Subject: Spring boot for children, right foot

Hello,

We sell outdoor toys and sports goods, and want to add a rebound jumping boot: a boot with a spring unit under the sole, in which a child walks, runs and bounces. We need 40,000 right boots a year. It sells at a middle price, so cost matters, but it must not feel flimsy.

The wearer weighs 20 to 30 kg and takes EU size 30 to 32, with a foot 200 to 210 mm long. It is used outdoors on flat, dry ground, from 0 to 35 °C. A hard landing puts up to 800 N on one boot.

We want at least 60 mm of spring travel. It should end gently against something meant for that, not by working parts of the spring running into the boot. So that children don't trip or topple, the standing boot should be no more than 300 mm long, with the ball of the foot no more than 190 mm above the ground. One boot should weigh 1.25 kg at most.

The ankle needs support against rolling sideways, but the shin must be free to lean forward a little on landing. Each fastening must hold a pull of 100 N and adjust by at least 40 mm. It should need no more than 50 N of hand force to close, and must not flap open when it is slack.

Parts of the spring unit that wear out should last at least 40 hours of jumping. A parent should be able to change them at home with no more than one common key.

Please tell us which of these points you can meet, and which need testing.

Kind regards

## Design

**What a landing asks for**

1. *Load.* The brief gives 800 N on one boot. I design for 900 N, about three times the weight of a 30 kg child (30 × 9.81 × 3 = 883 N). Standing on one boot is about 300 N.

2. *Room.* The ball of the foot may stand 190 mm up, and 60 mm of that has to be travel. The spring must also steady the foot sideways, so it should be wide and low.

**A spring that fits under a child's foot**

3. *Two opposed arches, tied at their tips.* A foam sole that squeezes by 60% would have to be 100 mm deep for 60 mm of travel. Under a 250 × 90 mm sole that is 2.25 litres, or 0.45 kg at 0.2 kg per litre, which saves nothing over arches of this size, and it wears as one lump. Arches without a tie lose too: 450 N at each tip, 105 mm from the screws, bends a section modulus of about 730 mm³ to 65 MPa. Hard TPU levels off at about 30 MPa.

4. *The tie takes most of the bending.* At 900 N I estimate 1350 N in the tie, 675 N for each arch, with each arch 11 mm flatter. Beside the screws that leaves 450 × 110 − 675 × 49 = 16.4 N·m, or about 22 MPa.

5. *Arch.* It is hard TPU, 75 Shore D. At 60 mm of travel the section strains by more than 3%, and acetal bears only about 1% over and over. Bead centres are 248 mm apart and the rise is 72 mm. It is 10.5 mm thick at the crown and still 9 mm at 40 degrees down each limb, to keep the limbs from buckling. One shape serves above and below, so there is one tool.

6. *Band.* A polyester-type TPE, with three strands of 9 × 4.6 mm, 111 mm² in all: 1350 / 111 = 12 MPa. Its heads hook over the arch beads, which rock in them as hinges without pins. It is moulded 5 mm short, so it stays tight at rest. A catch behind each bead keeps it seated in flight, and a web in each head sits in a notch in the tips and stops sideways sliding.

7. *End of travel.* Fins on the band meet the arches late in the stroke and stiffen it. Each arch gives 37 mm, 74 mm in all; then two TPU bumpers meet, with the band's outer strands between them. The upper one surrounds the screws. The lower one is cemented into its arch at the two bosses only, to hinder the crown's bending less, and a spare lower arch comes with it. A low bumper round the screws alone would be met only at about 109 mm, and at 84 mm the front limb of the upper arch would already lie under the sole. So each bumper has two posts 18 mm high, though they stand in plain view between the arches.

**Joining boot to spring**

8. *Two M6 screws, 38 mm apart,* pull the sole, saddle and upper arch together. The plastic stack is 15 mm deep and the tee nut's barrel reaches 14.8 mm through it, so the screw squeezes the plastic by 0.2 mm and then tightens steel on steel.

9. *Saddle,* PP-GF30. It bears on about 54 mm of the crown, just past the screws, and leaves the rest of the arch free to bend.

10. *Footboard,* PP-GF30. A 2.5 mm floor on ribs at 15 mm pitch carries the foot across the shell. Its pegs stand 0.2 mm above the nuts and keep them down.

11. *Tread,* TPE. Two studs and two TPU clamps hold it, so it needs no tools. The ground face has a 32 mm flat to stand on.

**Holding the ankle, freeing the shin**

12. *A separate cuff on two rivets.* A tall one-piece shell would have to bend its own wall each time the shin leans. The TPU cuff turns on 9 mm steel shoulders, which still resist sideways roll. The shell is TPU with a 2.6 mm wall. A sewn foam liner with tongue, insole and collar pads the foot.

**Closing it with a child's hand**

13. *Toothed strap and lever, twice.* Hook-and-loop holds about 0.1 N/mm² in shear, so a 15 mm strap would need 67 mm of overlap for 100 N, plus 40 mm for adjustment. The toothed strap is 15.3 × 1.8 mm: 100 / 27.5 = 3.6 MPa.

14. *Past centre.* The strap bends over a ridge on the base, and its pull passes about 6 mm below the lever's rivets, so tension keeps the lever shut. Two pips hold it on a slack strap. The lever takes up as much as 15 × (1 + cos 30°) = 28 mm.

**Making 40,000 a year**

- Injection moulding pays at this volume for the arch, band, tread, clamps, bumpers, saddle, shell, footboard, cuff, straps and buckle parts (base and carrier PA6-GF30, lever PA6, pawl acetal).
- Arch: gated at the crown, so no weld line crosses a limb; its solid rails need a long cooling time.
- Band: gated at one head, with side slides for the hooks.
- Bumpers: one shape serves above and below, so there is one tool.
- Shell: two side halves round a three-part core; the slanted rivet holes are drilled.
- Cuff: two side halves round a core, off which its open front springs.
- Liner and tongue: cloth-faced foam, pressed hot. Insole and collar: die-cut.
- Pawl spring: bent from 0.7 mm stainless wire. Cuff rivet: cold-headed, zinc plated and painted.
- Bought: ISO 7380 M6 × 16 screws, tee nuts, ISO 7093 washers, ISO 8750 pins of 2.5 × 28, semi-tubular rivets.

**Putting it together**

1. Press the nuts into the sole and lay in the footboard, toe first.
2. Build the buckles; rivet them, levers open, and the straps to shell and cuff.
3. Rivet the cuff to the shell.
4. Screw saddle, upper arch and upper bumper under the sole, with thread locker.
5. Hook the band over the upper arch. Cement the lower bumper into the lower arch, fit tread and clamps to this arch and spring it into the heads.
6. Sew the liner, cement in the insole, and push the liner into the boot. Then thread the straps and close the levers.

**Check against the brief**

- 800 N landing: not shown. The 22 MPa for 900 N is for the upper arch beside its screws, at room temperature. The lower arch's crown, and both arches at 35 °C, have to be worked out with the deeper limbs, then tested.
- Travel of 60 mm: **missed** in use. The layout has 74 mm, of which a 900 N landing uses an estimated 22 mm; force and set to be tested. Softer arches would give way sooner, so I ask the buyer whether 22 mm, less what deeper limbs will cost, is enough.
- Gentle end on its own stop: the stop is drawn, but not shown to come first in heat. The bumpers' posts end 39.3 mm from the middle of the band, whose strands are 4.6 mm thick, so they meet at 2 × 39.3 − 4.6 = 74 mm. For its front limb to reach the sole first, the upper arch would have to take 42 of these and leave the lower one 32. Limbs that give way unevenly could do that, so the deeper ones must prevent it. The fins soften the end; how gentle it is, what the pinch does to the strands, and whether the cement outlasts the crown's bending, has to be tested.
- Length of 300 mm: met, 270 mm standing.
- Ball of the foot at 190 mm: met, about 171 mm (158 floor + 6.5 liner and insole + 6.5 estimated lift from the band's pull).
- Mass of 1.25 kg: to be weighed. I estimate 1.15 kg, above my own aim of 975 g. That leaves 1.25 − 1.15 = 0.1 kg for deeper limbs.
- Foot of 210 mm: met, about 228 mm inside.
- Shin lean: met, 5 degrees free, and more as the liner gives. Sideways support: to be tested.
- Fastening, 100 N: to be tested.
- Adjustment of 40 mm: met, 52 mm at the instep and 94 mm at the cuff.
- Closing force of 50 N: 100 × 15 / 50 = 30 N before friction; to be tested. Staying shut when slack: to be tested.
- 40 hours of wear: estimated at 50 to 70 for the band; to be tested. Tread, arches and bumpers have no estimate yet and need one.
- One key: met. Band and tread need none, the upper arch a 4 mm key. The hand force to change the band is to be tested.
- 0 to 35 °C: **missed** at the warm end, the rest to be tested. Softened by heat, the limbs may give way unevenly from about 900 N. That could throw a child, so the arch needs deeper limbs, sized for a clear reserve at 35 °C and tested there. They cost some travel.
- Cost: not costed. Not feeling flimsy: to be judged on a sample.

Weak spots to settle before release: a slanted landing may leave a set in the upper arch, so the deeper limbs must be sized for that too. The footboard has little in hand for a lasting load near 950 N; its ribs have to be worked out for repeated landings. The open lever has no stop and can be forced past 150 degrees, so the buckle base needs one. The boot tips over easily on its curved tread when no one balances it; if children can't balance on the flat in trials, it must be longer.

**Still open**

The model below doesn't have these yet:

- Deeper limbs: they hold up release.
- A stop for the open lever on the buckle base, and footboard ribs worked out for repeated landings: both hold up release too.
- Travel: the buyer's answer must come before the arch's tool is cut.

design.py (build123d, millimetres) builds the pieces and their assembly, and ends with product, the parts list, where each made piece names the folder of its shop programs. Its other words: bodies: what moves as one, the first standing still; joins: how the copies of a body hold; joints: a tree, each at 0 in the pose drawn; stops: copies that meet at the end of a range; springs: their two ends; order: each copy with the way it comes from, and how far; show: about six seconds of the product at work; set: formed after fitting; slings: cloth or cord fast to two bodies; bends: pressed aside as the other moves; in_place: wound, tied or threaded where it sits; limbs: a latch, tab or flap that bends as part of its piece; carries: the load of its use; yearly: how many are made in a year; spec: the ratings, loads, sizes and flows of such a product; turn: leaves its place by turning. Part 1 of 2:

FILE: design.py
"""Rebound jumping boot for a child of 20 to 30 kg, size 30-32, right foot."""
from functools import cache
from math import asin, cos, degrees, hypot, pi, radians, sin, sqrt, tan

from build123d import *


# Rebound unit: arch, band, tread and bumper are built about the middle of the band.
ARCH_R, ARCH_RISE, CROWN_T, NECK_T, WEB_T = 152, 72, 10.5, 3.9, 4.5
LIMB_T, LIMB_ANGLE = 9, 40  # the solid rails stay deep far down the limbs, which keeps these from buckling
FLOOR_R = 140  # the channel's floor curves more than the arch, so the channel runs out toward the tips
ARCH_W, TIP_W, CHANNEL_W, CHANNEL_END, BRIDGE_L, BRIDGE_FACE = 65, 50, 29.5, 108, 25, 66.8
TIP_X, BEAD_Z, BEAD_D = 124, 6, 6.4
NOTCH_W, NOTCH_X = 10, 118  # a web in the band's head lies in this notch
SCREW_X, ARCH_HOLE, SEAT_D, SEAT_Z = 19, 8.2, 14, 64.5
SPUR_X, SPUR_Y, SPUR_H, RECESS_X = 62, 21.5, 6.5, (66, 77)
BAND_W, BAND_T, BAR_X, BAR_D, STRAND_W, STRAND_T, STRAND_PITCH = 48, 5.4, 87, 10.5, 9, 4.6, 17.5
PRELOAD, CATCH_Z = 2.5, 4.2  # each hook is moulded so much short of its beads, which snap in behind a catch of this height
FIN_X, FIN_Y, FIN_SIZE = 101, 12, (5, 10.5, 14)
HEAD_R, HOOK_X, HEAD_RIBS, HEAD_RIB_W = 14, TIP_X - PRELOAD - 3, 5, 8
TREAD_T, TREAD_W, TREAD_WEB, TREAD_END_W, TREAD_END = 8, 62, 3.2, 54, 31.8  # the end in degrees along the arch
BLOCK_PITCH, BLOCKS_END, GROOVE_W, CHEVRON = 22, 70, 3.5, 7
CLAMP_ANGLE, CLAMP_W, CLAMP_T, CLAMP_SPAN, CLAMP_GRIP = 28.5, 9.5, 2.2, 60, 12.4
BUMPER_L, BUMPER_W, BUMPER_Z, BUMPER_GROOVE = 62, 44, 57, 21
BUMPER_END = 39.3  # where the bumpers' posts end
BAND_Z, ARCH_AXIS = ARCH_RISE + TREAD_T, ARCH_RISE - ARCH_R
UPPER_STROKE = LOWER_STROKE = BUMPER_END - STRAND_T / 2  # the fins bear late in the stroke, and it ends on the bumpers; at 42 the front limb would lie under the sole

# Shell, cuff and liner are layers of one last, which is alike to left and right
# A row: x, z on the sole or back; x, z on the instep or shin; half width; fullness behind and in front; widest line.
LAST = [(118, 149, 121, 185.5, 29, 3.4, 2.3, 0.42), (100, 148.5, 102.5, 197, 39.5, 4, 2.3, 0.4), (78, 148.5, 84, 207, 45.5, 4.6, 2.3, 0.38),
        (52, 150.5, 67, 215, 47.5, 4.8, 2.3, 0.38), (23, 156, 54, 221, 45.5, 4.8, 2.3, 0.4), (-8, 164, 44, 227, 42.5, 4.6, 2.3, 0.42),
        (-40, 172, 38, 233, 40, 4.3, 2.3, 0.45), (-69, 177.5, 35.5, 238, 39.5, 3.9, 2.3, 0.48), (-93, 181, 34.5, 242, 39.5, 3.4, 2.4, 0.5),
        (-109.5, 185, 34.5, 246, 39.5, 3, 2.4, 0.5), (-112.5, 200, 35, 250, 39.5, 2.8, 2.5, 0.5), (-110, 215, 35.5, 255, 39.5, 2.6, 2.5, 0.5),
        (-102.5, 232, 36, 261, 39.5, 2.4, 2.6, 0.5), (-90.5, 252, 37, 270, 39.5, 2.4, 2.6, 0.5), (-80.5, 275, 38, 284, 39.5, 2.4, 2.7, 0.5),
        (-74.5, 300, 38.5, 302, 39.5, 2.4, 2.7, 0.5), (-73, 329, 40, 328, 39.5, 2.4, 2.7, 0.5), (-70.5, 360, 42, 360, 39.5, 2.4, 2.7, 0.5),
        (-66.5, 400, 45, 400, 39.5, 2.4, 2.7, 0.5)]
TOE_X = 136.5
WALL, CUFF_WALL, CUFF_GAP = 2.6, 2.1, 0.6
RELIEF = 0.7  # the welt round the sole and the rims of the vents
FOOTBED, FOOTBED_SLOPE, FOOTBED_R, BOARD_T, SOLE_RIB_PITCH, PEG_D = (55, 158), 12, 150, 2.5, 15, 12
BOARD = [(-104, 0), (-99, 16), (-80, 22), (-45, 21), (0, 30), (45, 36), (80, 35.5), (110, 25), (121, 11), (123, 0)]
BOSS_Z, BOSS_D, NUT_Z, NUT_D, NUT_FLATS, NUT_BARREL, NUT_T, NUT_H = 154.5, 22, 159.5, 17, 13, 8, 1.2, 16
PIVOT_X, PIVOT_Z, PIVOT_OUT, PIVOT_SHELL, PIVOT_IN = -45, 229.5, 43.3, 40, 37.8
CAP_D, CAP_T, SHOULDER_D, SHANK_D = 23, 2.8, 9, 5
STRAP_WASHER, CUFF_WASHER, LARGE_WASHER = (4.3, 12, 1), (5.3, 15, 1.2), (6.4, 18, 1.6)  # ISO 7093: bore, outside, thickness
RIVET_BORE, ROLL_OUT, ROLL_HIGH = 0.7, 1.5, 0.16  # the hollow tail of each rivet and its roll, in shank diameters
ANKLE_TILT = 5  # it goes on to about 12 as the liner bends with the shin and the rim of the shell gives

# Outlines in side view: runs of x, z, each smooth up to the first point of the next.
SHELL_TOP = [[(-120, 263), (-85, 265), (-60, 278), (-30, 289), (0, 287)], [(10.5, 280), (12, 262), (19, 245.5), (29, 234)], [(46, 230)], [(60, 420)], [(-120, 420)]]
SLOT_END, SLOT_W = 98, 15
WINDOWS = [[[(-28, 235), (-10, 223.5)], [(5, 217.5)], [(10.5, 228.5), (-2, 237)], [(-12, 249.5)]],
           [[(39, 198), (47, 192), (64, 188)], [(85, 183), (90, 186), (81, 194), (64, 202.5)], [(46, 207.5)]]]
# Ovals: x, z, length, height, slope.
VENTS = [(-97.5, 229, 11, 7.5, -50), (-102, 215, 11, 7, -35), (-84, 214.5, 20, 9, -22), (105, 163.5, 21, 9.5, -8)]
TOE_VENT, GUARDS = (129.5, 159, 17, 6, 12), [(5, 225, 40, 3, 57), (35.5, 199, 32, 3, 55)]
WELT = [[(-120, 210), (-100, 207), (-76, 204), (-65, 207.5)], [(-56.5, 215.5)], [(-34, 212.5), (-18, 203), (-1, 191), (19, 180), (46, 170.5), (79, 162), (106, 158), (140, 157)], [(141, 140)], [(-120, 140)]]
SCOOP = [[(-48, 198.5), (-32, 204.5), (-18, 198.5), (-6, 187.5), (12.5, 176.5)], [(38, 167), (24, 168), (6, 175), (-13, 186), (-29, 194)]]
CUFF_EDGE = [[(-86, 364), (-76, 355.5), (-68.5, 348), (-57.5, 338)], [(-44.5, 328), (-14.5, 321)], [(14, 311), (18, 306), (18, 298), (10.5, 277), (-6, 259)],
             [(-20, 242), (-26, 225.5), (-31.5, 215.5), (-44, 211.5), (-58.5, 217.5), (-67.5, 234), (-77, 246.5), (-92, 252)], [(-110, 254)]]
CUFF_PANEL = [[(-100, 300), (-75, 291), (-58, 279), (-45, 264)], [(-19, 243)], [(40, 243)], [(40, 370)], [(-100, 370)]]
CUFF_RIBS, RIB_SLOPE, RIB_R, RIB_D = [(-87, 283), (-90.5, 273), (-93.5, 263.5)], 27, 33, 9
LINER_OUT, LINER_IN, LINER_DROP, LINER_SOLE, INSOLE_T = 2.7, 10.5, 7, 3.5, 3
RIM = [(-61, 383), (-57, 381.5), (-48, 377), (-34, 362.5), (-22, 352), (-9, 344.5), (5, 339), (14, 335), (19.5, 326), (19.5, 312), (17.5, 298)]
THROAT, ROLL_D, ROLL_INSET = [(16, 282), (14.5, 263), (17, 246), (24, 229), (33, 216)], 11, 7
COLLAR_EDGE = [[(-76, 387), (-65, 382.5), (-54.5, 377), (-43, 365), (-31, 353.5), (-14, 344), (3.5, 337), (16, 331.5), (23.5, 322), (23.5, 310)], [(20.5, 295)], [(-45, 311)], [(-90, 336)]]
COLLAR_T, COLLAR_BACK, COLLAR_LEAN, COLLAR_WRAP = 2, (-69.5, 340), 5, ((34, 79), 8, (105, 38))  # radius and angle, flat, radius and angle
TONGUE = [(21, 178, 57, 208, 24), (4, 183, 45, 219, 25), (-16, 196, 38, 232, 25), (-33, 221, 37, 245, 26), (-45, 250, 35.5, 260, 26),
          (-53, 279, 31, 277, 26), (-55, 303, 33.5, 298, 26), (-54, 328, 34.5, 324, 26), (-53, 356, 35, 356, 26)]
TONGUE_T, TONGUE_TOP, TONGUE_STRIP, TONGUE_ROLL = 6, 343, 28, (31.5, 29, 22, 12, 3, -6)
TONGUE_EDGE = [[(-7, TONGUE_TOP), (-5, 306), (1, 271), (11, 242), (27, 218)], [(43, 205)], [(61, 221)], [(61, TONGUE_TOP)]]
INSOLE = [(-95, 0), (-90, 13), (-70, 22), (-20, 25), (30, 31), (65, 33), (95, 25), (113, 12), (117, 0)]
SADDLE_TOP = [(-90, 182.5), (-52, 184.5), (-21.5, 179.5), (2.5, 170.5), (23, 158.5), (42, 147)]
SADDLE_HEM = [(-90, 176), (-76, 175), (-58, 171), (-43, 162.5), (-32, 154), (-16, 144.5), (4, 140.5), (20, 143), (29, 149.5), (36, 162)]
SKIRT = [(188, -83, 79), (165, -81, 77.5), (138, -77, 73)]  # plans: z, rear end, width
HULL, HULL_NOSE = [(187, -80, 67), (173, -79, 66), (163, -74, 64), (156, -63, 61), (150, -44, 55)], 35  # its seat ends just past the screws, and leaves the arch free to bend
SADDLE_WALL, SADDLE_RIBS = 2.8, (-60, -42, 0)

# Buckle, about its seat: x along the strap, z off the boot, the lever's rivets above the origin.
BASE_T, BASE_W, BASE_X, BASE_RIVETS, LUG_IN, LUG_OUT, LUG_X, PLAY = 2.2, 27, (-33, 7), (-7.5, -27), 11.4, 13.2, -6, 0.2
RIDGE_X, RIDGE_D = 4.8, 4  # the strap bends over this ridge, so that it pulls 6 below the lever's rivets, past centre
LEVER_Z, LEVER_TOP, LEVER_TIP, LEVER_DOME, LEVER_WALL, LEVER_OPEN = 11, 15.4, 4.5, 165, 2.2, 150
LEVER_PIN, LEVER_GRIP, LEVER_STEP = 2.5, 5, (3.4, 3.1)  # the lever turns on the rivet's shoulder
SNAP_X, SNAP_Z, SNAP_D, SNAP_POST, SNAP_TIP, SNAP_BEND = -29.5, 9.3, 2.2, (8.5, 9.7), 10.35, 3.2  # a pip on each of two posts snaps 0.35 into the lever, and lets go at 8 N on its tip
LEVER_PLAN, DISH = [(LEVER_TIP, 16.4), (-20, 14), (-40, 11.3), (-51.5, 6.3), (-55, 0)], (-39, 25, 11)
LEVER_RIM = [[(LEVER_TIP, LEVER_Z), (3, 7.5)], [(0, 6)], [(-14, 5.5)], [(-21, BASE_T)], [(-31, BASE_T)], [(-42, 7.2)], [(-60, 5.8)]]
PIN_X, PIN_Z, PIN_D, PIN_L, PIN_HOLE = -15, 10.6, 2.5, 28, 2.45
PIN_BORE = 3  # in carrier and pawl: between the lever's legs the coiled pin keeps its free size, 2.65 to 2.78 by ISO 8750
LEVER_HOLES = [(0, LEVER_Z, LEVER_STEP[0] + PLAY), (PIN_X, PIN_Z, PIN_HOLE), (SNAP_X, SNAP_Z, SNAP_D)]
CARRIER_IN, CARRIER_OUT, CARRIER_X, CARRIER_Z, BRIDGE_X, BRIDGE_Z, CARRIER_SWING = 8, 9.6, (-24, 1), (2.6, 4), (-9, -4.5), (7.8, 9), 120
PAWL_X, PAWL_W, PAWL_Z, PAWL_T, NOSE_X, NOSE_T, THUMB_X, PAWL_LIFT = (-22.5, 4), 18.6, 13.8, 1.8, -22, 2.8, -2.5, 16
SPRING_WIRE, SPRING_R, SPRING_TURNS, SPRING_PITCH, SPRING_LEG, SPRING_TILT, SPRING_FREE = 0.7, 2.05, 4.5, 0.8, 9, 5, 25
STRAP_W, STRAP_T, STRAP_Z, TOOTH_H, TOOTH_PITCH, EYE_T = 15.3, 1.8, 5.1, 1.2, 3.5, 3
PAD_T = 3
STRAP_GRIP = EYE_T + PAD_T + STRAP_WASHER[2]
# Each strap lies in a plane across the boot. In it: the buckle's seat, the corners (x, z, radius) on its way over the front, and its anchor
CUFF_PLANE = Plane((1.5, 0, 293.5), (cos(radians(13)), 0, -sin(radians(13))), (0, -1, 0)).location
INSTEP_PLANE = Plane((31.5, 0, 225), (cos(radians(53)), 0, sin(radians(53))), (0, -1, 0)).location
CUFF_STRAP = dict(seat=Pos(0, 0, 43.9) * Rot(0, 3, 0), over=[(33.5, 27, 32), (33.5, -29, 32)], anchor=Pos(-10, 0, -44.5) * Rot(0, 177, 0), tail=85, teeth=12)
INSTEP_STRAP = dict(seat=Pos(-0.5, 0, 34) * Rot(0, 22, 0), over=[(14, 18, 24), (14, -23, 22)], anchor=Pos(-19, 0, -41) * Rot(0, 166, 0), tail=61, teeth=7)
UPPER, UPPER_ANCHOR = CUFF_PLANE * CUFF_STRAP["seat"], CUFF_PLANE * CUFF_STRAP["anchor"]
LOWER, LOWER_ANCHOR = INSTEP_PLANE * INSTEP_STRAP["seat"], INSTEP_PLANE * INSTEP_STRAP["anchor"]

LOW, HIGH = (Align.CENTER, Align.CENTER, Align.MIN), (Align.CENTER, Align.CENTER, Align.MAX)
CUT, KEEP = Mode.SUBTRACT, Mode.INTERSECT


def ring(back, front, half, n_back=2, n_front=2, mid=0.5):
    """Half a section of the boot, from its back round one side to its front."""
    centre, points = back + (front - back) * mid, []
    for k in range(17):
        c, s = cos(k * pi / 16), sin(k * pi / 16)
        end, n = (back, n_back) if c > 0 else (front, n_front)
        r = 0.1 + 0.9 * (abs(c) ** n + abs(s) ** n) ** (-1 / n)
        points.append(centre + (end - centre) * r * abs(c) + Vector(0, half * r * s, 0))
    return points


def inset_rows(rows, inset, drop=0):
    """The rows of a layer so far inside them; under the foot it lies lower by drop."""
    out = []
    for a, r, b in zip([rows[0], *rows], rows, [*rows[1:], rows[-1]]):
        back, front = (Vector(b[i + 1] - a[i + 1], 0, a[i] - b[i]) for i in (0, 2))
        flare = hypot(1, 2 * (b[4] - a[4]) / (back.length + front.length))
        inward = back.normalized()
        out.append((Vector(r[0], 0, r[1]) + inward * (inset - drop * max(inward.Z, 0) ** 2), Vector(r[2], 0, r[3]) - front.normalized() * inset, r[4] - inset * flare, *r[5:]))
    return out


def skin(rows):
    """A smooth solid over the rows."""
    rings = [ring(*r) for r in rows]
    fine = [rings[0]]
    for a, b, c in zip(rings, rings[1:], rings[2:]):
        fine += [[(p + q) / 2 for p, q in zip(a, b)], [(p + q * 6 + r) / 8 for p, q, r in zip(a, b, c)]]
    flank = Face.make_surface_from_array_of_points(fine + [rings[-1]], tol=0.05, min_deg=3)
    ends = [Face(Wire([e, e.mirror(Plane.XZ)])) for e in flank.edges() if e.position_at(0.5).Y > 0.1]
    return Solid(Shell([flank, flank.mirror(Plane.XZ), *ends])).fix()


@cache
def last(inset=0, drop=0):
    """The shell's outside with its round toe, or a layer so far inside it."""
    rows = inset_rows(LAST, inset, drop)
    back, front, half, *form = rows[0]
    centre = (back + front) / 2
    ahead = Vector(TOE_X - inset - centre.X, 0, 0)
    toe = [(centre + (back - centre) * f + ahead * g, centre + (front - centre) * f + ahead * g, half * f, *form) for f, g in ((0.1, 1), (0.35, 0.96), (0.7, 0.68))]
    return skin(toe + rows)


def side(runs, half=70):
    """A side outline, drawn across the boot."""
    with BuildPart() as prism:
        with BuildSketch(Plane.XZ):
            with BuildLine():
                for run, following in zip(runs, runs[1:] + runs[:1]):
                    (Spline if run[1:] else Line)(*run, following[0])
            make_face()
        extrude(amount=half, both=True)
    return prism.part


def corners(*points):
    return [[p] for p in points]


def oval(length, width):
    """An oval of four arcs."""
    a, b, c = length / 2, width / 2, hypot(length, width) / 2
    flank, end = c * (c + a - b) / width, c * (c - a + b) / length
    with BuildSketch() as sketch:
        for s, mode in ((1, Mode.ADD), (-1, KEEP)):
            with Locations((0, s * (flank - b))):
                Circle(flank, mode=mode)
        fillet(sketch.vertices(), end)
    return sketch.sketch


def ovals(places, grow=0):
    with BuildPart() as prisms:
        with BuildSketch(Plane.XZ):
            add([Pos(x, z) * Rot(0, 0, slope) * oval(length + 2 * grow, height + 2 * grow) for x, z, length, height, slope in places])
        extrude(amount=70, both=True)
    return prisms.part


def block(x0, x1, width, z0, z1, draft=0, radius=0):
    """A block that narrows from z0 to z1."""
    with BuildPart() as part:
        with BuildSketch(Plane.XY.offset(z0)):
            with Locations(((x0 + x1) / 2, 0)):
                RectangleRounded(x1 - x0, width, radius) if radius else Rectangle(x1 - x0, width)
        extrude(amount=z1 - z0, taper=draft)
    return part.part


def across(x, z, d, y0=-60, y1=60):
    """A pin, boss or hole along y."""
    return Solid.make_cylinder(d / 2, abs(y1 - y0), Plane((x, min(y0, y1), z), (0, 0, -1), (0, 1, 0)))


def drum(radius, half=60):
    """A cylinder about the axis of the arch."""
    return across(0, ARCH_AXIS, 2 * radius, -half, half)


def channel_floor():
    """All that lies inside the floor of the arch's channel."""
    return across(0, ARCH_RISE - WEB_T - FLOOR_R, 2 * FLOOR_R)


def on_arch(radius, angle):
    return radius * sin(radians(angle)), ARCH_AXIS + radius * cos(radians(angle))


def waisted(middle, end, reach, z0, z1, draft):
    """A plan that narrows from its middle to its ends, and by the draft from z0 to z1."""
    with BuildPart() as part:
        for z in (z0, z1):
            less = abs(z - z0) * tan(radians(draft))
            with BuildSketch(Plane.XY.offset(z)):
                with BuildLine():
                    arcs = [ThreePointArc((less - reach, s * (end / 2 - less)), (0, s * (middle / 2 - less)), (reach - less, s * (end / 2 - less))) for s in (-1, 1)]
                    for k in (0, 1):
                        Line(arcs[0] @ k, arcs[1] @ k)
                make_face()
        loft()
    return part.part


@cache
def leaf(half=40):
    """The side outline of an arch: thick over crown and limbs, thin at the necks, with a bead at each tip."""
    angle = degrees(asin(TIP_X / hypot(TIP_X, BEAD_Z - ARCH_AXIS)))
    with BuildPart() as part:
        with BuildSketch(Plane.XZ):
            with BuildLine():
                outer = ThreePointArc(on_arch(ARCH_R, -angle), (0, ARCH_RISE), on_arch(ARCH_R, angle))
                inner = ThreePointArc(on_arch(ARCH_R - LIMB_T, -LIMB_ANGLE), (0, ARCH_RISE - CROWN_T), on_arch(ARCH_R - LIMB_T, LIMB_ANGLE))
                for end, s in ((0, -1), (1, 1)):
                    taper = TangentArc(inner @ end, on_arch(ARCH_R - NECK_T, s * angle), tangent=(inner % end) * s)
                    Line(outer @ end, taper @ 1)
            make_face()
            with GridLocations(2 * TIP_X, 0, 2, 1), Locations((0, BEAD_Z)):
                Circle(BEAD_D / 2)
        extrude(amount=half, both=True)
    return part.part


@cache
def make_arch():  # hard TPU, 75 Shore D, flexural modulus 1200 MPa, which bends through the whole stroke without cracking
    with BuildPart() as hollows:
        add(waisted(CHANNEL_W + 4, CHANNEL_W - 4, CHANNEL_END, 15, ARCH_RISE, 2))
        add(block(-SCREW_X, SCREW_X, ARCH_W, 0, ARCH_RISE), mode=CUT)
        with GridLocations(2 * SCREW_X, 0, 2, 1), Locations((0, 0, ARCH_RISE)):  # the channel ends round each screw, so that the rails are widest at the crown
            Cone(CHANNEL_W / 2 + 0.5, CHANNEL_W / 2, 14, align=HIGH)
        add(channel_floor(), mode=KEEP)
        add(block(-BRIDGE_L / 2, BRIDGE_L / 2, CHANNEL_W, ARCH_RISE, BRIDGE_FACE, 3), mode=CUT)
    with BuildPart() as arch:
        add(leaf())
        add(waisted(ARCH_W, TIP_W, TIP_X + 6, ARCH_RISE + 1, 0, 0.8), mode=KEEP)
        with GridLocations(2 * SPUR_X, 2 * SPUR_Y, 2, 2), Locations((0, 0, ARCH_AXIS + sqrt((ARCH_R - CROWN_T / 2) ** 2 - SPUR_X ** 2))):
            Cone(0.6, 2, SPUR_H + 3, align=HIGH)  # spurs keep the clamps from creeping inward
        add(hollows.part, mode=CUT)
        with Locations((0, 0, ARCH_RISE - WEB_T)):  # round dimple with a pip, in the bridge
            Cone(10.6, 10, CROWN_T, align=HIGH, mode=CUT)
            Cone(5, 5.5, 0.6, align=HIGH)
        with GridLocations(2 * SCREW_X, 0, 2, 1), Locations((0, 0, SEAT_Z)):
            Cone(SEAT_D / 2, SEAT_D / 2 + 0.1, 4, align=LOW)
            Cylinder(ARCH_HOLE / 2, 20, mode=CUT)
        with PolarLocations(0, 2):
            add(block(NOTCH_X, TIP_X + 8, NOTCH_W + 0.6, 0, 20, 1), mode=CUT)
            add(block(*RECESS_X, 5, 60, 40, 2) - drum(ARCH_R - 0.7), mode=CUT)
    return arch.part


def band_head(less):
    with BuildSketch(Plane.XZ) as head:
        with Locations((HOOK_X, 0)):
            Circle(HEAD_R - less)
            Rectangle(20, 40, align=(Align.MIN, Align.CENTER), mode=KEEP)
    return head.sketch


def hook_rooms(s):
    """Where the two arches lie in a head of the band, to one side of its web."""
    tip = Pos(-PRELOAD, s * (NOTCH_W / 2 - PLAY + 30), 0) * leaf(30)
    return [tip, tip.mirror(Plane.XY)]

@cache
def make_band():  # polyester elastomer, 63 Shore D, modulus 280 MPa, at its free length
    with BuildPart() as rib:
        extrude(band_head(0), amount=HEAD_RIB_W / 2, both=True)
        fillet(rib.edges().filter_by(GeomType.CIRCLE), 0.9)
    with BuildPart() as fin:
        Sphere(1, rotation=(90, 0, 0))
        scale(by=FIN_SIZE)
    with BuildPart() as end:
        extrude(band_head(1), amount=BAND_W / 2 - 0.5, both=True)
        with GridLocations(0, (BAND_W - HEAD_RIB_W) / (HEAD_RIBS - 1), 1, HEAD_RIBS):
            add(rib.part)
        add([block(BAR_X, HOOK_X, BAND_W, -BAND_T / 2, BAND_T / 2), across(BAR_X, 0, BAR_D, -BAND_W / 2, BAND_W / 2)])
        ramp = [(HOOK_X - 6, 2), (HOOK_X - 1, CATCH_Z), (HOOK_X + 2, CATCH_Z)]  # leads the bead in, and keeps it under the hook in flight
        add(side(corners(*ramp, *[(x, -z) for x, z in ramp[::-1]]), BAND_W / 2))
        with Locations((FIN_X, -FIN_Y, 0), (FIN_X, FIN_Y, 0)):  # fins cushion the arches late in the stroke
            add(fin.part)
        add(hook_rooms(-1) + hook_rooms(1), mode=CUT)
        with Locations(Pos(TIP_X + 1, 0, 0), Pos(TIP_X + 1, 0, 0) * Rot(180, 0, 0)):  # cores out the web
            Cone(2, 2.3, HEAD_R, align=LOW, mode=CUT)
    with BuildPart() as band:
        with BuildSketch(Plane.YZ):
            with GridLocations(STRAND_PITCH, 0, 3, 1):
                SlotOverall(STRAND_W, STRAND_T)
        extrude(amount=BAR_X, both=True)
        with PolarLocations(0, 2):
            add(end.part)
    return band.part

@cache
def make_tread():  # thermoplastic rubber, 65 Shore A
    with BuildPart() as grooves:
        with BuildSketch(Plane.XY.offset(40)):  # chevrons and a groove down the middle
            with GridLocations(BLOCK_PITCH, 0, 6, 1):
                g, y = GROOVE_W / 2, TREAD_W / 2 + 2
                Polygon((-g, -y), (g, -y), (g - CHEVRON, 0), (g, y), (-g, y), (-g - CHEVRON, 0), align=None)
            Rectangle(2 * BLOCKS_END + 4, GROOVE_W)
        extrude(amount=45)
        add(drum(ARCH_R + TREAD_WEB), mode=CUT)
    x, z = on_arch(ARCH_R + TREAD_WEB + 0.1, TREAD_END)
    with BuildPart() as tread:
        add(waisted(TREAD_W, TREAD_W - 5, BLOCKS_END, 45, BAND_Z, 1))
        add(drum(ARCH_R + TREAD_T + 0.8), mode=KEEP)  # leaves a flat in the middle to stand on
        add(grooves.part, mode=CUT)
        add(drum(ARCH_R + TREAD_WEB) & block(-x, x, TREAD_END_W, 40, BAND_Z))
        add([across(s * x, z, 7, -TREAD_END_W / 2, TREAD_END_W / 2) for s in (-1, 1)])  # beads keep the clamps on
        add(drum(ARCH_R), mode=CUT)
        with GridLocations(2 * SCREW_X, 0, 2, 1), Locations((0, 0, SEAT_Z)):  # barbed studs
            Cylinder(ARCH_HOLE / 2 - 0.05, ARCH_RISE - SEAT_Z + 0.5, align=LOW)
            Cone(ARCH_HOLE / 2, ARCH_HOLE / 2 + 1.2, 1.2, align=HIGH)
    return tread.part


@cache
def make_clamp():  # 0.6 tighter than arch and tread, and stretched on
    with BuildPart() as clamp:
        with BuildSketch():
            RectangleRounded(CLAMP_GRIP + 2 * CLAMP_T, CLAMP_SPAN + 2 * CLAMP_T, 1 + CLAMP_T)
        extrude(amount=CLAMP_W / 2, both=True)
        fillet(clamp.edges().filter_by(Plane.XY), 0.8)
        add(block(-CLAMP_GRIP / 2, CLAMP_GRIP / 2, CLAMP_SPAN, -CLAMP_W, CLAMP_W, radius=1), mode=CUT)
    return clamp.part


@cache
def make_bumper():  # surrounds the screws, or the tread's studs; the posts of the two end the stroke on the outer strands. The washers trap the upper one's ledges, and the lower one is cemented in
    pocket = LARGE_WASHER[1] / 2 + 0.3
    with BuildPart() as bumper:
        add(waisted(BUMPER_W - 1, 26, 24, BUMPER_Z + 1, BUMPER_END, 1))
        add(block(-BUMPER_L, BUMPER_L, BUMPER_GROOVE, BUMPER_END - 1, BUMPER_Z + 2, 1), mode=CUT)  # the middle strand passes free between the posts
        with BuildSketch(Plane.XY.offset(BUMPER_Z)):
            add(oval(BUMPER_L, BUMPER_W))
        extrude(amount=CROWN_T)
        add(leaf(), mode=CUT)
        with GridLocations(2 * SCREW_X, 0, 2, 1), Locations((0, 0, BUMPER_Z + 1)):  # two bosses in the arch's channel
            Cone(pocket + 2.2, pocket + 2, ARCH_RISE - BUMPER_Z, align=LOW)
        add(channel_floor(), mode=KEEP)
        add(block(-BRIDGE_L / 2 - 0.4, BRIDGE_L / 2 + 0.4, 40, ARCH_RISE, BRIDGE_FACE, 3), mode=CUT)
        with GridLocations(2 * SCREW_X, 0, 2, 1), Locations((0, 0, SEAT_Z)):
            Cone(pocket + 0.2, pocket, SEAT_Z - BUMPER_Z + 1, align=HIGH, mode=CUT)
            with BuildPart(mode=Mode.PRIVATE) as opening:
                Cylinder(pocket, 8, align=LOW)
                Box(30, SEAT_D + 0.6, 30, mode=KEEP)
            add(opening.part, mode=CUT)
    return bumper.part


def plans(rows, nose, radius, less):
    with BuildPart() as part:
        for z, tail, width in rows:
            with BuildSketch(Plane.XY.offset(z + 0.8 * less * (z < 165))):
                with Locations(((tail + nose) / 2, 0)):
                    RectangleRounded(nose - tail - 2 * less, width - 2 * less, radius - less)
        loft()
    return part.part


@cache
def saddle_body(less):
    """The saddle's skirt and the hull under it, seated on the arch, less a wall."""
    with BuildPart() as body:
        add(plans(SKIRT, 75, 30, less))
        add(side([[(x, z + 1.2 * less) for x, z in SADDLE_HEM[:-1]], *corners(SADDLE_HEM[-1], (36, 200), (-90, 200))]), mode=KEEP)
        add(plans(HULL, HULL_NOSE, 22, less))
        add(Pos(0, 0, BAND_Z) * (drum(ARCH_R + less) & block(-90, 90, ARCH_W + 1.2 + 20 * less, 50, 90, 1)), mode=CUT)
    return body.part


@cache
def make_saddle():
    with BuildPart() as room:
        add(saddle_body(SADDLE_WALL))
        add([block(x - 1.4, x + 1.4, 90, 145, 190, 0.6) for x in SADDLE_RIBS] + [block(-90, -SCREW_X - BOSS_D / 2 - 2, 2.8, 145, 190, 0.6)], mode=CUT)
        with GridLocations(0, 3 * SOLE_RIB_PITCH, 1, 2):  # under the footboard's outer ribs, over the thick rails of the arch
            add(block(-90, 50, 3, 145, 190, 0.6), mode=CUT)
        with GridLocations(2 * SCREW_X, 0, 2, 1), Locations((0, 0, BOSS_Z)):
            Cone(8.5, 8, 8, align=HIGH, mode=CUT)
    with BuildPart() as saddle:
        add(saddle_body(0))
        add(side([SADDLE_TOP[:-1], *corners(SADDLE_TOP[-1], (42, 200), (-90, 200))]), mode=CUT)
        add(room.part, mode=CUT)
        add(last(-RELIEF), mode=CUT)
        with GridLocations(2 * SCREW_X, 0, 2, 1), Locations((0, 0, BOSS_Z)):
            Cylinder(ARCH_HOLE / 2, 20, mode=CUT)
    return saddle.part


@cache
def footbed(lift):
    """All that lies above the floor inside the boot, raised by lift."""
    x, z = FOOTBED[0] + lift * tan(radians(FOOTBED_SLOPE / 2)), FOOTBED[1] + lift
    with BuildPart() as room:
        with BuildSketch(Plane.XZ):
            Polygon((x, z), (x + 100, z), (x + 100, 420), (x - 180, 420), (x - 180, z + 180 * tan(radians(FOOTBED_SLOPE))), align=None)
            fillet(vertices().sort_by_distance((x, z, 0))[0], FOOTBED_R - lift)
        extrude(amount=70, both=True)
    return room.part


def sole_plan(half, lean=0):
    """An outline of the foot, drawn up through the sole."""
    with BuildPart() as prism:
        with BuildSketch(Plane.XY.offset(170).rotated((0, lean, 0))):
            with BuildLine():
                Spline(*half, *[(x, -y) for x, y in half[-2:0:-1]], periodic=True)
            make_face()
        extrude(amount=40, both=True)
    return prism.part


def pads(seat, anchor, less=0):
    """The flat seats of a buckle and of its strap's far end, which rise out of the wall; with less, their hollows."""
    return [place * block(x0 - 5 + less, x1 + 5 - less, width + 10 - 2 * less, -13, -less, 20, 8 - less) for place, (x0, x1), width in ((seat, BASE_X, BASE_W), (anchor, (-9, 9), 18))]


def rivet_places(seat, anchor):
    return [(seat * Pos(x, 0, 0), 3.1) for x in BASE_RIVETS] + [(anchor, 4.1)]


def rivet_holes(seat, anchor):
    return [place * Solid.make_cylinder(d / 2, 8, Plane.XY.offset(-5)) for place, d in rivet_places(seat, anchor)]


def nut_flange(play, height):
    with BuildPart() as flange:
        with BuildSketch():
            Circle(NUT_D / 2 + play)
            Rectangle(NUT_FLATS + 2 * play, 2 * NUT_D, mode=KEEP)
        extrude(amount=height)
    return flange.part


def nut_bosses(play):
    """The two bosses in the sole, up to the footboard"""
    with BuildPart() as bosses:
        with GridLocations(2 * SCREW_X, 0, 2, 1), Locations((0, 0, 145)):
            Cylinder(BOSS_D / 2 + 0.4 + play, 40, align=LOW)
        add(footbed(-BOARD_T), mode=CUT)
    return bosses.part


@cache
def shell_moulding():  # TPU, 70 Shore D, modulus 600 MPa
    with BuildPart() as room:
        add(last(WALL))
        add(nut_bosses(0), mode=CUT)
    with BuildPart() as shell:
        add(last())
        add([last(-RELIEF) & side(WELT) - side(SCOOP) + ovals(VENTS, 1.8), last(-2.2) & ovals(GUARDS) & Pos(0, -50, 0) * block(-50, 80, 80, 170, 260)])
        add([*pads(LOWER, LOWER_ANCHOR), across(PIVOT_X, PIVOT_Z, CUFF_WASHER[1] + 4, -PIVOT_SHELL, PIVOT_SHELL)])
        with GridLocations(2 * SCREW_X, 0, 2, 1), Locations((0, 0, BOSS_Z)):
            Cone(BOSS_D / 2 - 0.5, BOSS_D / 2, 18, align=LOW)
        add(room.part, mode=CUT)
        add([side(SHELL_TOP), *map(side, WINDOWS), ovals([*VENTS, TOE_VENT]), block(10, SLOT_END, SLOT_W, 190, 245, -2, 7)], mode=CUT)
        add([across(PIVOT_X, PIVOT_Z, SHOULDER_D + 0.1), across(PIVOT_X, PIVOT_Z, CUFF_WASHER[1] + 0.6, -PIVOT_IN, PIVOT_IN), *pads(LOWER, LOWER_ANCHOR, PAD_T)], mode=CUT)
        with GridLocations(2 * SCREW_X, 0, 2, 1), Locations((0, 0, NUT_Z)):
            add(nut_flange(0.1, 18), mode=CUT)
            Cylinder(NUT_BARREL / 2 - 0.15, 20, mode=CUT)  # grips the nut's knurl
    return shell.part


def make_shell():
    with BuildPart() as shell:
        add(shell_moulding())
        add(rivet_holes(LOWER, LOWER_ANCHOR), mode=CUT)
    return shell.part


@cache
def make_footboard():  # a closed floor on ribs, which carries the foot across to the walls; its pegs locate it and keep the nuts down
    with BuildPart() as ribs:
        with GridLocations(0, SOLE_RIB_PITCH, 1, 4):
            add(block(-TOE_X, TOE_X, 2.6, 195, 145, 0.6))
        with Locations((FOOTBED[0] + 1.5 * SOLE_RIB_PITCH, 0, 0)), GridLocations(SOLE_RIB_PITCH, 0, 6, 1):
            add(block(-1, 1, 90, 165, 145, 0.6))
        add(last(WALL), mode=KEEP)
        add(nut_bosses(0.5), mode=CUT)
        with GridLocations(2 * SCREW_X, 0, 2, 1), Locations((0, 0, NUT_Z + NUT_T + PLAY)):
            Cone(PEG_D / 2, PEG_D / 2 + 0.2, 16, align=LOW)
            Cone(PEG_D / 2 - 1.5, PEG_D / 2 - 1.7, 16, align=LOW, mode=CUT)
    with BuildPart() as board:
        add([footbed(-BOARD_T), ribs.part])
        add(sole_plan(BOARD), mode=KEEP)
        add(footbed(0), mode=CUT)
    return board.part


@cache
def make_cuff():  # TPU, 64 Shore D
    with BuildPart() as cuff:
        add(last(-CUFF_GAP - CUFF_WALL))
        add(last(-CUFF_GAP - CUFF_WALL - 0.6) & side(CUFF_PANEL))
        for x, z in CUFF_RIBS:
            with Locations(Pos(x, 0, z) * Rot(0, RIB_SLOPE, 0) * Pos(RIB_R + RIB_D / 2, 0, 0)):
                Torus(RIB_R, RIB_D / 2)
        add([*pads(UPPER, UPPER_ANCHOR), across(PIVOT_X, PIVOT_Z, CAP_D + 4, -PIVOT_OUT - 1.2, PIVOT_OUT + 1.2)])
        add(side(CUFF_EDGE), mode=KEEP)
        add(last(-CUFF_GAP), mode=CUT)
        add(across(PIVOT_X, PIVOT_Z, CUFF_WASHER[1] + 5, -PIVOT_SHELL - PLAY, PIVOT_SHELL + PLAY), mode=CUT)
        add([across(PIVOT_X, PIVOT_Z, CAP_D + 0.6, s * (PIVOT_OUT - PLAY), s * 50) for s in (-1, 1)], mode=CUT)
        add([across(PIVOT_X, PIVOT_Z, SHOULDER_D + 0.3), *pads(UPPER, UPPER_ANCHOR, PAD_T), *rivet_holes(UPPER, UPPER_ANCHOR)], mode=CUT)
    return cuff.part


def roll(body, line, d):
    """A padded edge that follows a side outline over the face of a body, from one side round the middle to the other."""
    half = [max((p for p, _ in body.find_intersection_points(Axis((x, 0, z), (0, 1, 0)))), key=lambda p: p.Y) for x, z in line[1:]]
    path = Edge.make_spline([Vector(p.X, -p.Y, p.Z) for p in half[::-1]] + [Vector(line[0][0], 0, line[0][1])] + half)
    return Solid.sweep(Face(Wire.make_circle(d / 2, Plane(path @ 0, z_dir=path % 0))), path)


@cache
def make_inner_liner():
    opening = side([[(-75, 389), *RIM[1:], *THROAT[:-1]], *corners(THROAT[-1], (70, 250), (70, 420), (-75, 420))])
    with BuildPart() as liner:
        add(last(LINER_OUT) & footbed(0))
        add([last(LINER_IN, LINER_DROP) & footbed(LINER_SOLE), opening], mode=CUT)
        add(roll(last(ROLL_INSET), RIM, ROLL_D))
        split(bisect_by=Plane.XZ.offset(-0.02), keep=Keep.BOTTOM)  # the middle seam
    return liner.part


def make_outer_liner():
    return make_inner_liner().mirror(Plane.XZ)


COLLAR_PLACE = Pos(COLLAR_BACK[0], 0, COLLAR_BACK[1]) * Rot(0, COLLAR_LEAN, 0)


@cache
def collar_wrap():
    """The line on which the collar is wrapped round the leg, from the middle of the back."""
    back, flat, front = COLLAR_WRAP
    with BuildLine() as wrap:
        first = JernArc((0, 0), (0, 1), back[0], -back[1])
        straight = PolarLine(first @ 1, flat, direction=first % 1)
        JernArc(straight @ 1, straight % 1, front[0], -front[1])
    return wrap.edges()


@cache
def collar_sheet():
    sheet = Shell([Face.extrude(Pos(0, 0, -60) * e, (0, 0, 120)) for e in (*collar_wrap(), *(e.mirror(Plane.XZ) for e in collar_wrap()))]).clean()
    return Shell((sheet & COLLAR_PLACE.inverse() * side(COLLAR_EDGE)).faces())


def make_collar():
    with BuildPart() as collar:
        add(Solid.thicken(collar_sheet(), COLLAR_T))
    return collar.part


@cache
def tongue_form(inset):
    return skin(inset_rows(TONGUE, inset))


@cache
def make_tongue():
    with BuildPart() as tongue:
        add(tongue_form(0.6))
        add(tongue_form(0) & block(0, 70, TONGUE_STRIP, 190, 350))  # wear strip
        add(side(TONGUE_EDGE), mode=KEEP)
        add(tongue_form(TONGUE_T), mode=CUT)
        add(roll(tongue_form(3.3), [(x, TONGUE_TOP) for x in TONGUE_ROLL], 8.5))
    return tongue.part


@cache
def make_insole():
    with BuildPart() as insole:
        add(sole_plan(INSOLE, FOOTBED_SLOPE / 2))
        add(footbed(LINER_SOLE), mode=KEEP)
        add(footbed(LINER_SOLE + INSOLE_T), mode=CUT)
    return insole.part


@cache
def make_base():
    with BuildPart() as base:
        with BuildSketch(Plane.XZ):  # two lugs
            with BuildLine():
                Line((LUG_X, 0.5), (BASE_X[1] - 0.5, 0.5))
                CenterArc((0, LEVER_Z), 3.6, 0, 180)
            make_hull()
        extrude(amount=15, both=True)
        add(block(-20, 10, 2 * LUG_OUT + 0.2, 0, 16, 0.6), mode=KEEP)
        add(block(-20, 10, 2 * LUG_IN + 0.1, 16, 0, 0.6), mode=CUT)
        add([block(*BASE_X, BASE_W, 0, BASE_T, radius=0.5), across(RIDGE_X, BASE_T, RIDGE_D, -CARRIER_IN, CARRIER_IN)])
        add(across(0, LEVER_Z, LEVER_PIN + 0.1), mode=CUT)
        with Locations((SNAP_X, 0, 0)), PolarLocations(0, 2):
            add(Pos(0, sum(SNAP_POST) / 2, 0) * block(-1.5, 1.5, SNAP_POST[1] - SNAP_POST[0] + 0.1, 1, SNAP_Z + 1.5, 0.5))
            add(Solid.make_cone(1.4, 0.2, SNAP_TIP - SNAP_POST[1] + 0.1, Plane((0, SNAP_POST[1] - 0.1, SNAP_Z), z_dir=(0, 1, 0))))
        with Locations([(x, 0, 0) for x in BASE_RIVETS]):
            Cylinder(1.55, 6, mode=CUT)
    return base.part


def dome(less):
    return Pos(PIN_X, 0, LEVER_TOP - LEVER_DOME) * Solid.make_sphere(LEVER_DOME - less).rotate(Axis.X, 90).rotate(Axis.Y, 90)


def lever_body(less):
    """The lever's domed outside, less a wall."""
    with BuildPart() as body:
        for z, inset in ((0, less), (LEVER_TOP + 1, less + 0.3)):
            with BuildSketch(Plane.XY.offset(z)):
                with BuildLine():
                    half = [(x + inset * (1 - y / 15) if x < 0 else x + less - z / 50, max(y - inset, 0)) for x, y in LEVER_PLAN]
                    rim = Spline(*half, *[(x, -y) for x, y in half[-2::-1]])
                    Line(rim @ 1, rim @ 0)
                make_face()
        loft()
        add(dome(less), mode=KEEP)
    return body.part


def under_lever(lift=0):
    """All below the lever's rim; its lowest stretch lands on the base."""
    return Pos(0, 0, lift) * side([*corners((-60, -40), (8, -40), (8, LEVER_Z + 1)), *LEVER_RIM], 60)

@cache
def make_lever():
    window = PAWL_X[0] - 1.3
    with BuildPart() as dish:
        with BuildSketch():
            add(Pos(DISH[0], 0) * oval(*DISH[1:]))
        extrude(amount=LEVER_TOP)
        add(dome(0.6), mode=CUT)
    with BuildPart() as lever:
        add(lever_body(0))
        fillet(lever.faces().filter_by(GeomType.SPHERE)[0].edges().sort_by(SortBy.LENGTH)[-1], 1.3)
        add([under_lever(), dish.part], mode=CUT)
        add(lever_body(LEVER_WALL) & block(-60, window + 4, 2 * CARRIER_OUT + 1, -1, 20, 0.6), mode=CUT)
        add(block(window, 12, 2 * (CARRIER_OUT + PLAY) + 0.5, 0, 17, 0.6, 2.5), mode=CUT)
        add(block(LUG_X - 1, 12, 2 * (LUG_OUT + PLAY) + 0.4, 0, 17, 0.6, 1), mode=CUT)
        add([across(*hole) for hole in LEVER_HOLES], mode=CUT)
    return lever.part


@cache
def make_carrier():  # a frame round the strap, which holds it against the pawl; the spring bears on its bridge
    (rear, front), (bottom, floor), inside = CARRIER_X, CARRIER_Z, 2 * CARRIER_IN + 0.2
    with BuildPart() as carrier:
        with BuildSketch(Plane.XZ):
            with BuildLine():  # the slope in front of the pin stops the pawl
                Polyline((rear + 1, BRIDGE_Z[1] - 0.5), (rear, bottom), (front, bottom), (front - 0.2, PAWL_Z - (front - PIN_X - 0.5) * tan(radians(PAWL_LIFT))))
                CenterArc((PIN_X, PIN_Z), PAWL_Z - PIN_Z - 0.1, 0, 180)
            make_hull()
        extrude(amount=12, both=True)
        add(block(-30, 10, 2 * CARRIER_OUT, bottom, 14, 0.6), mode=KEEP)
        add([block(-30, BRIDGE_X[0], inside, 14, floor, 0.6), block(BRIDGE_X[1], 10, inside, 14, floor, 0.6), block(-30, 10, inside, 14, BRIDGE_Z[1], 0.6)], mode=CUT)
        add(block(BRIDGE_X[0] - 2, BRIDGE_X[1] + 1, inside + 0.1, 1, BRIDGE_Z[0], 0.6), mode=CUT)
        add(across(PIN_X, PIN_Z, PIN_BORE), mode=CUT)
    return carrier.part

@cache
def make_pawl():
    root = STRAP_Z + STRAP_T / 2
    with BuildPart() as pawl:
        with BuildSketch(Plane.XZ):  # the nose lies behind and below the pin, so the strap's pull draws it in
            Polygon((NOSE_X, root), (NOSE_X + 0.6, root), (PIN_X - 3.5, PIN_Z - 2.9), (PIN_X + 1, PIN_Z - 2.8), (PIN_X + 3.1, PIN_Z - 1.2), (PIN_X + 3.6, PAWL_Z), (NOSE_X - 0.2, PAWL_Z), align=None)
        extrude(amount=10, both=True)
        add(block(-30, 0, 2 * (CARRIER_IN - PLAY), PAWL_Z, 0, 0.8), mode=KEEP)
        add(block(NOSE_X + NOSE_T, 0, 10.5, 0, PAWL_Z, 0.8), mode=CUT)
        add(block(*PAWL_X, PAWL_W, PAWL_Z, PAWL_Z + PAWL_T, radius=2))
        fillet(pawl.edges().group_by(Axis.Z)[-1], 0.8)
        with BuildSketch(Plane.XY.offset(PAWL_Z + PAWL_T)), Locations((THUMB_X, 0)):  # two rings for the thumb, and an arrow to them
            for k in range(4):
                Ellipse(4.6 - k, 7.2 - k, mode=CUT if k % 2 else Mode.ADD)
            Polygon((-6, 0), (-10.5, 4), (-10.5, -4), align=None)
        extrude(amount=0.4)
        add(across(PIN_X, PIN_Z, PIN_BORE), mode=CUT)
    return pawl.part


@cache
def make_spring():  # torsion spring on the pawl's pin, whose legs stand SPRING_FREE degrees further apart when it is free
    with BuildPart() as spring:
        with BuildLine() as path:
            coil = Helix(SPRING_PITCH, SPRING_PITCH * SPRING_TURNS, SPRING_R)
            leg = Line(coil @ 0 - (0, SPRING_LEG), coil @ 0)
            Line(coil @ 1, coil @ 1 - (0, SPRING_LEG))
        with BuildSketch(Plane(leg @ 0, z_dir=leg % 0)):
            Circle(SPRING_WIRE / 2)
        sweep(path=path.wire())
    return spring.part


def strap(seat, over, anchor, tail, teeth):  # TPU, 64 Shore D, built about its rivet; moulded to the curve that it is worn in
    on = lambda place, x, z: (place * Pos(x, 0, z)).position
    seat, plane = anchor.inverse() * seat, anchor.inverse()
    points = [on(seat, -tail, STRAP_Z - 0.2 * (tail - 40)), on(seat, -40, STRAP_Z), on(seat, RIDGE_X + 3, STRAP_Z), *[on(plane, x, z) for x, z, _ in over], (-16, 0, STRAP_T / 2), (STRAP_W / 2, 0, STRAP_T / 2)]
    path = FilletPolyline(*points, radius=[90, 6, *[r for _, _, r in over], 20]).wire()
    frame = lambda s: Plane(path @ (s / path.length), path % (s / path.length), (path % (s / path.length)).cross(Vector(0, 1, 0)))
    caught, top = path.param_at_point(on(seat, NOSE_X, STRAP_Z)) * path.length, STRAP_T / 2 + TOOTH_H
    with BuildPart() as tooth:
        with BuildSketch(Plane.XZ):
            Polygon((0.7 - TOOTH_PITCH, 0), (0, 0), (0, top), (-0.6, top), (0.7 - TOOTH_PITCH, STRAP_T / 2 - 0.1), align=None)
        extrude(amount=STRAP_W / 2 - 0.5, both=True)
    with BuildPart() as part:
        with BuildSketch(Plane(path @ 0, (0, 1, 0), path % 0)):
            Rectangle(STRAP_W, STRAP_T)
        sweep(path=path)
        add([frame(caught + k * TOOTH_PITCH) * tooth.part for k in range(-int((caught - 7) / TOOTH_PITCH), teeth)])
        for end in (frame(0) * Pos(STRAP_W / 2, 0, 0), Rot(0, 0, 180)):  # round ends
            add(end * (block(-10, 0, 20, -4, 4) - Solid.make_cylinder(STRAP_W / 2 + 0.2, 10, Plane.XY.offset(-5))), mode=CUT)
        Cylinder(STRAP_W / 2 - 1, EYE_T, align=LOW)  # a thick eye for the rivet
        Cylinder(2.05, 8, mode=CUT)
    return part.part


def make_cuff_strap():
    return strap(**CUFF_STRAP)


def make_instep_strap():
    return strap(**INSTEP_STRAP)


def semi_tubular(head, d, grip, rolled=True):
    """A rivet under the outline of its head: its hollow tail is rolled over, or straight as it is made."""
    r, bore, out, high = d / 2, RIVET_BORE * d / 2, ROLL_OUT * d / 2, ROLL_HIGH * d
    with BuildPart() as rivet:
        with BuildSketch(Plane.XZ):
            Polygon(*head, (r, -grip), (bore, -grip), (bore, r / 2 - grip), (0, r - grip), align=None)
            with Locations((bore, -grip)):
                Rectangle(*((out - bore, high) if rolled else (r - bore, high * (out ** 2 - bore ** 2) / (r ** 2 - bore ** 2))), align=(Align.MIN, Align.MAX))
        revolve()
    return rivet.part


def make_rivet(d, grip, head_d, step=None):
    """Bought, with a flat head; step: diameter and length of a shoulder."""
    shoulder = [(step[0] / 2, 0), (step[0] / 2, -step[1]), (d / 2, -step[1])] if step else [(d / 2, 0)]
    return semi_tubular([(0, d / 4), (head_d / 2 - d / 4, d / 4), (head_d / 2, d / 10), (head_d / 2, 0), *shoulder], d, grip)


# The cuff turns on the rivet's shoulder, and the washer is clinched against its end, sunk in the shell's wall. Radius and height, from the middle of the head:
RIVET_HEAD = [(0, CAP_T), (CAP_D / 2 - 2, CAP_T), (CAP_D / 2 - 0.6, CAP_T - 0.6), (CAP_D / 2, CAP_T - 2), (CAP_D / 2, 0), (SHOULDER_D / 2, 0),
              (SHOULDER_D / 2, PIVOT_IN - PIVOT_OUT), (SHANK_D / 2, PIVOT_IN - PIVOT_OUT)]
RIVET_GRIP = PIVOT_OUT - PIVOT_IN + CUFF_WASHER[2]


def make_cuff_rivet(rolled=True):
    return semi_tubular(RIVET_HEAD, SHANK_D, RIVET_GRIP, rolled)


def make_pin():  # ISO 8750, coiled: tight in the lever's legs, free in carrier and pawl
    with BuildPart() as pin:
        Cylinder(PIN_D / 2, PIN_L)
        Hole(PIN_D / 3)
    return pin.part


def make_screw():  # ISO 7380 M6 x 16
    with BuildPart() as screw:
        Cylinder(5.25, 3.3, align=LOW)
        fillet(screw.edges().sort_by(Axis.Z)[-1], 2.8)
        Cylinder(3, 16, align=HIGH)
        with BuildSketch(Plane.XY.offset(3.3)):
            RegularPolygon(2, 6, major_radius=False)
        extrude(amount=-2.1, mode=CUT)
    return screw.part


def make_washer(bore, d, thickness):
    with BuildPart() as washer:
        Cylinder(d / 2, thickness, align=LOW)
        Hole(bore / 2)
    return washer.part


def make_tee_nut():  # M6 x 16; its barrel passes sole, saddle and arch, and the washer meets its end once these are squeezed 0.2
    with BuildPart() as nut:
        add(nut_flange(0, NUT_T))
        Cylinder(NUT_BARREL / 2, NUT_H - NUT_T, align=HIGH)
        Hole(3)
    return nut.part


if __name__ == "__main__":
    up, down = Pos(0, 0, BAND_Z), Pos(0, 0, BAND_Z) * Rot(180, 0, 0)
    clamps = [down * Pos(0, 0, ARCH_AXIS) * Rot(0, s * CLAMP_ANGLE, 0) * Pos(0, 0, ARCH_R + TREAD_WEB - CLAMP_GRIP / 2) * Rot(0, 90, 0) for s in (-1, 1)]
    screws = [Pos(s * SCREW_X, 0, BAND_Z + SEAT_Z) * Rot(180, 0, 0) for s in (-1, 1)]
    pivots = [Pos(PIVOT_X, 0, PIVOT_Z) * Rot(a, 0, 0) for a in (90, -90)]
    seats, anchors = [UPPER, LOWER], [UPPER_ANCHOR, LOWER_ANCHOR]
    on_pin = Pos(PIN_X, 0, PIN_Z) * Rot(0, -SPRING_TILT, 0) * Rot(90, 0, 90) * Pos(0, 0, -SPRING_PITCH * SPRING_TURNS / 2)
    assembly = Compound(children=[
        down * make_tread(),  # Tread-1
        *[place * make_arch() for place in (down, up)],  # Arch
        *[place * make_clamp() for place in clamps],  # Tread clamp
        up * make_band(),  # Band-1
        *[place * make_bumper() for place in (up, down)],  # Bumper
        Pos() * make_saddle(),  # Saddle-1
        Pos() * make_shell(),  # Shell-1
        Pos() * make_footboard(),  # Footboard-1
        Pos() * make_cuff(),  # Cuff-1
        Pos() * make_inner_liner(),  # Inner liner-1
        Pos() * make_outer_liner(),  # Outer liner-1
        COLLAR_PLACE * make_collar(),  # Collar-1
        Pos() * make_tongue(),  # Tongue-1
        Pos(0, 0, -PLAY) * make_insole(),  # Insole-1
        UPPER_ANCHOR * make_cuff_strap(),  # Cuff strap-1
        LOWER_ANCHOR * make_instep_strap(),  # Instep strap-1
        *[seat * make_base() for seat in seats],  # Buckle base
        *[seat * make_lever() for seat in seats],  # Lever
        *[seat * make_carrier() for seat in seats],  # Carrier
        *[seat * make_pawl() for seat in seats],  # Pawl
        *[seat * on_pin * make_spring() for seat in seats],  # Pawl spring
        *[seat * Pos(PIN_X, 0, PIN_Z) * Rot(90, 0, 0) * make_pin() for seat in seats],  # Pawl pin
        *[seat * Pos(0, -s * (LUG_IN + LEVER_GRIP), LEVER_Z) * Rot(90 * s, 0, 0) * make_rivet(LEVER_PIN, LEVER_GRIP, 5.5, LEVER_STEP) for seat in seats for s in (-1, 1)],  # Lever rivet
        *[seat * Pos(x, 0, -PAD_T) * Rot(180, 0, 0) * make_rivet(3, BASE_T + PAD_T, 8) for seat in seats for x in BASE_RIVETS],  # Base rivet
        *[anchor * Pos(0, 0, EYE_T) * make_rivet(4, STRAP_GRIP, 10) for anchor in anchors],  # Strap rivet
        *[anchor * Pos(0, 0, EYE_T - STRAP_GRIP) * make_washer(*STRAP_WASHER) for anchor in anchors],  # Strap washer
        *[place * Pos(0, 0, PIVOT_OUT) * make_cuff_rivet() for place in pivots],  # Cuff rivet
        *[place * Pos(0, 0, PIVOT_OUT - RIVET_GRIP) * make_washer(*CUFF_WASHER) for place in pivots],  # Washer
        *[place * make_washer(*LARGE_WASHER) for place in screws],  # Large washer
        *[place * Pos(0, 0, LARGE_WASHER[2]) * make_screw() for place in screws],  # Screw
        *[Pos(s * SCREW_X, 0, NUT_Z) * make_tee_nut() for s in (-1, 1)],  # Tee nut
    ])

BLACK, RED, MESH = "#1b1b1d plastic", "#f03a2c plastic", "#38383b fabric"
BUCKLES, SIDES = [(1, "cuff", "cuff", UPPER), (2, "instep", "boot", LOWER)], [("left", 1), ("right", -1)]
MADE = {"Tread": ("TPE", "black rubber"), "Arch": ("TPU", "#333336 plastic"), "Tread clamp": ("TPU", BLACK), "Band": ("TPE", RED), "Bumper": ("TPU", BLACK),
        "Saddle": ("PP-GF30", RED), "Shell": ("TPU", BLACK), "Footboard": ("PP-GF30", "#c9b79c plastic"), "Cuff": ("TPU", BLACK), "Inner liner": ("foam", MESH), "Outer liner": ("foam", MESH), "Tongue": ("foam", MESH),
        "Insole": ("foam", MESH), "Collar": ("leather", "#f03a2c leather"), "Cuff strap": ("TPU", BLACK), "Instep strap": ("TPU", BLACK),
        "Buckle base": ("PA6-GF30", BLACK), "Lever": ("PA6", RED), "Carrier": ("PA6-GF30", BLACK), "Pawl": ("acetal (POM)", BLACK),
        "Pawl spring": ("stainless spring steel 301", "stainless steel"), "Cuff rivet": ("cold-heading steel C10C", "black paint")}
RIVETS = {"Lever rivet": f"semi-tubular shoulder rivet {LEVER_PIN} x 6.5, shoulder {LEVER_STEP[0]} x {LEVER_STEP[1]}",
          "Base rivet": "semi-tubular rivet 3 x 7, flat head 8", "Strap rivet": "semi-tubular rivet 4 x 9, flat head 10"}
MORE = {"Pawl spring": {"flexible": True}, "Cuff rivet": {"set": True}}


def copies(name, *numbers):
    return [f"{name}-{k}" for k in numbers]


def spot(seat, x, z, y=0):
    return list((seat * Pos(x, y, z)).position)


def hinge(name, on, seat, x, z, span, **more):
    return {"name": name, "type": "hinge", "on": on, "moves": name, "at": spot(seat, x, z), "axis": list(seat.y_axis.direction), "range": span, **more}


def put(names, way, travel):
    return {"put": names, "from": list(way), "travel": travel}
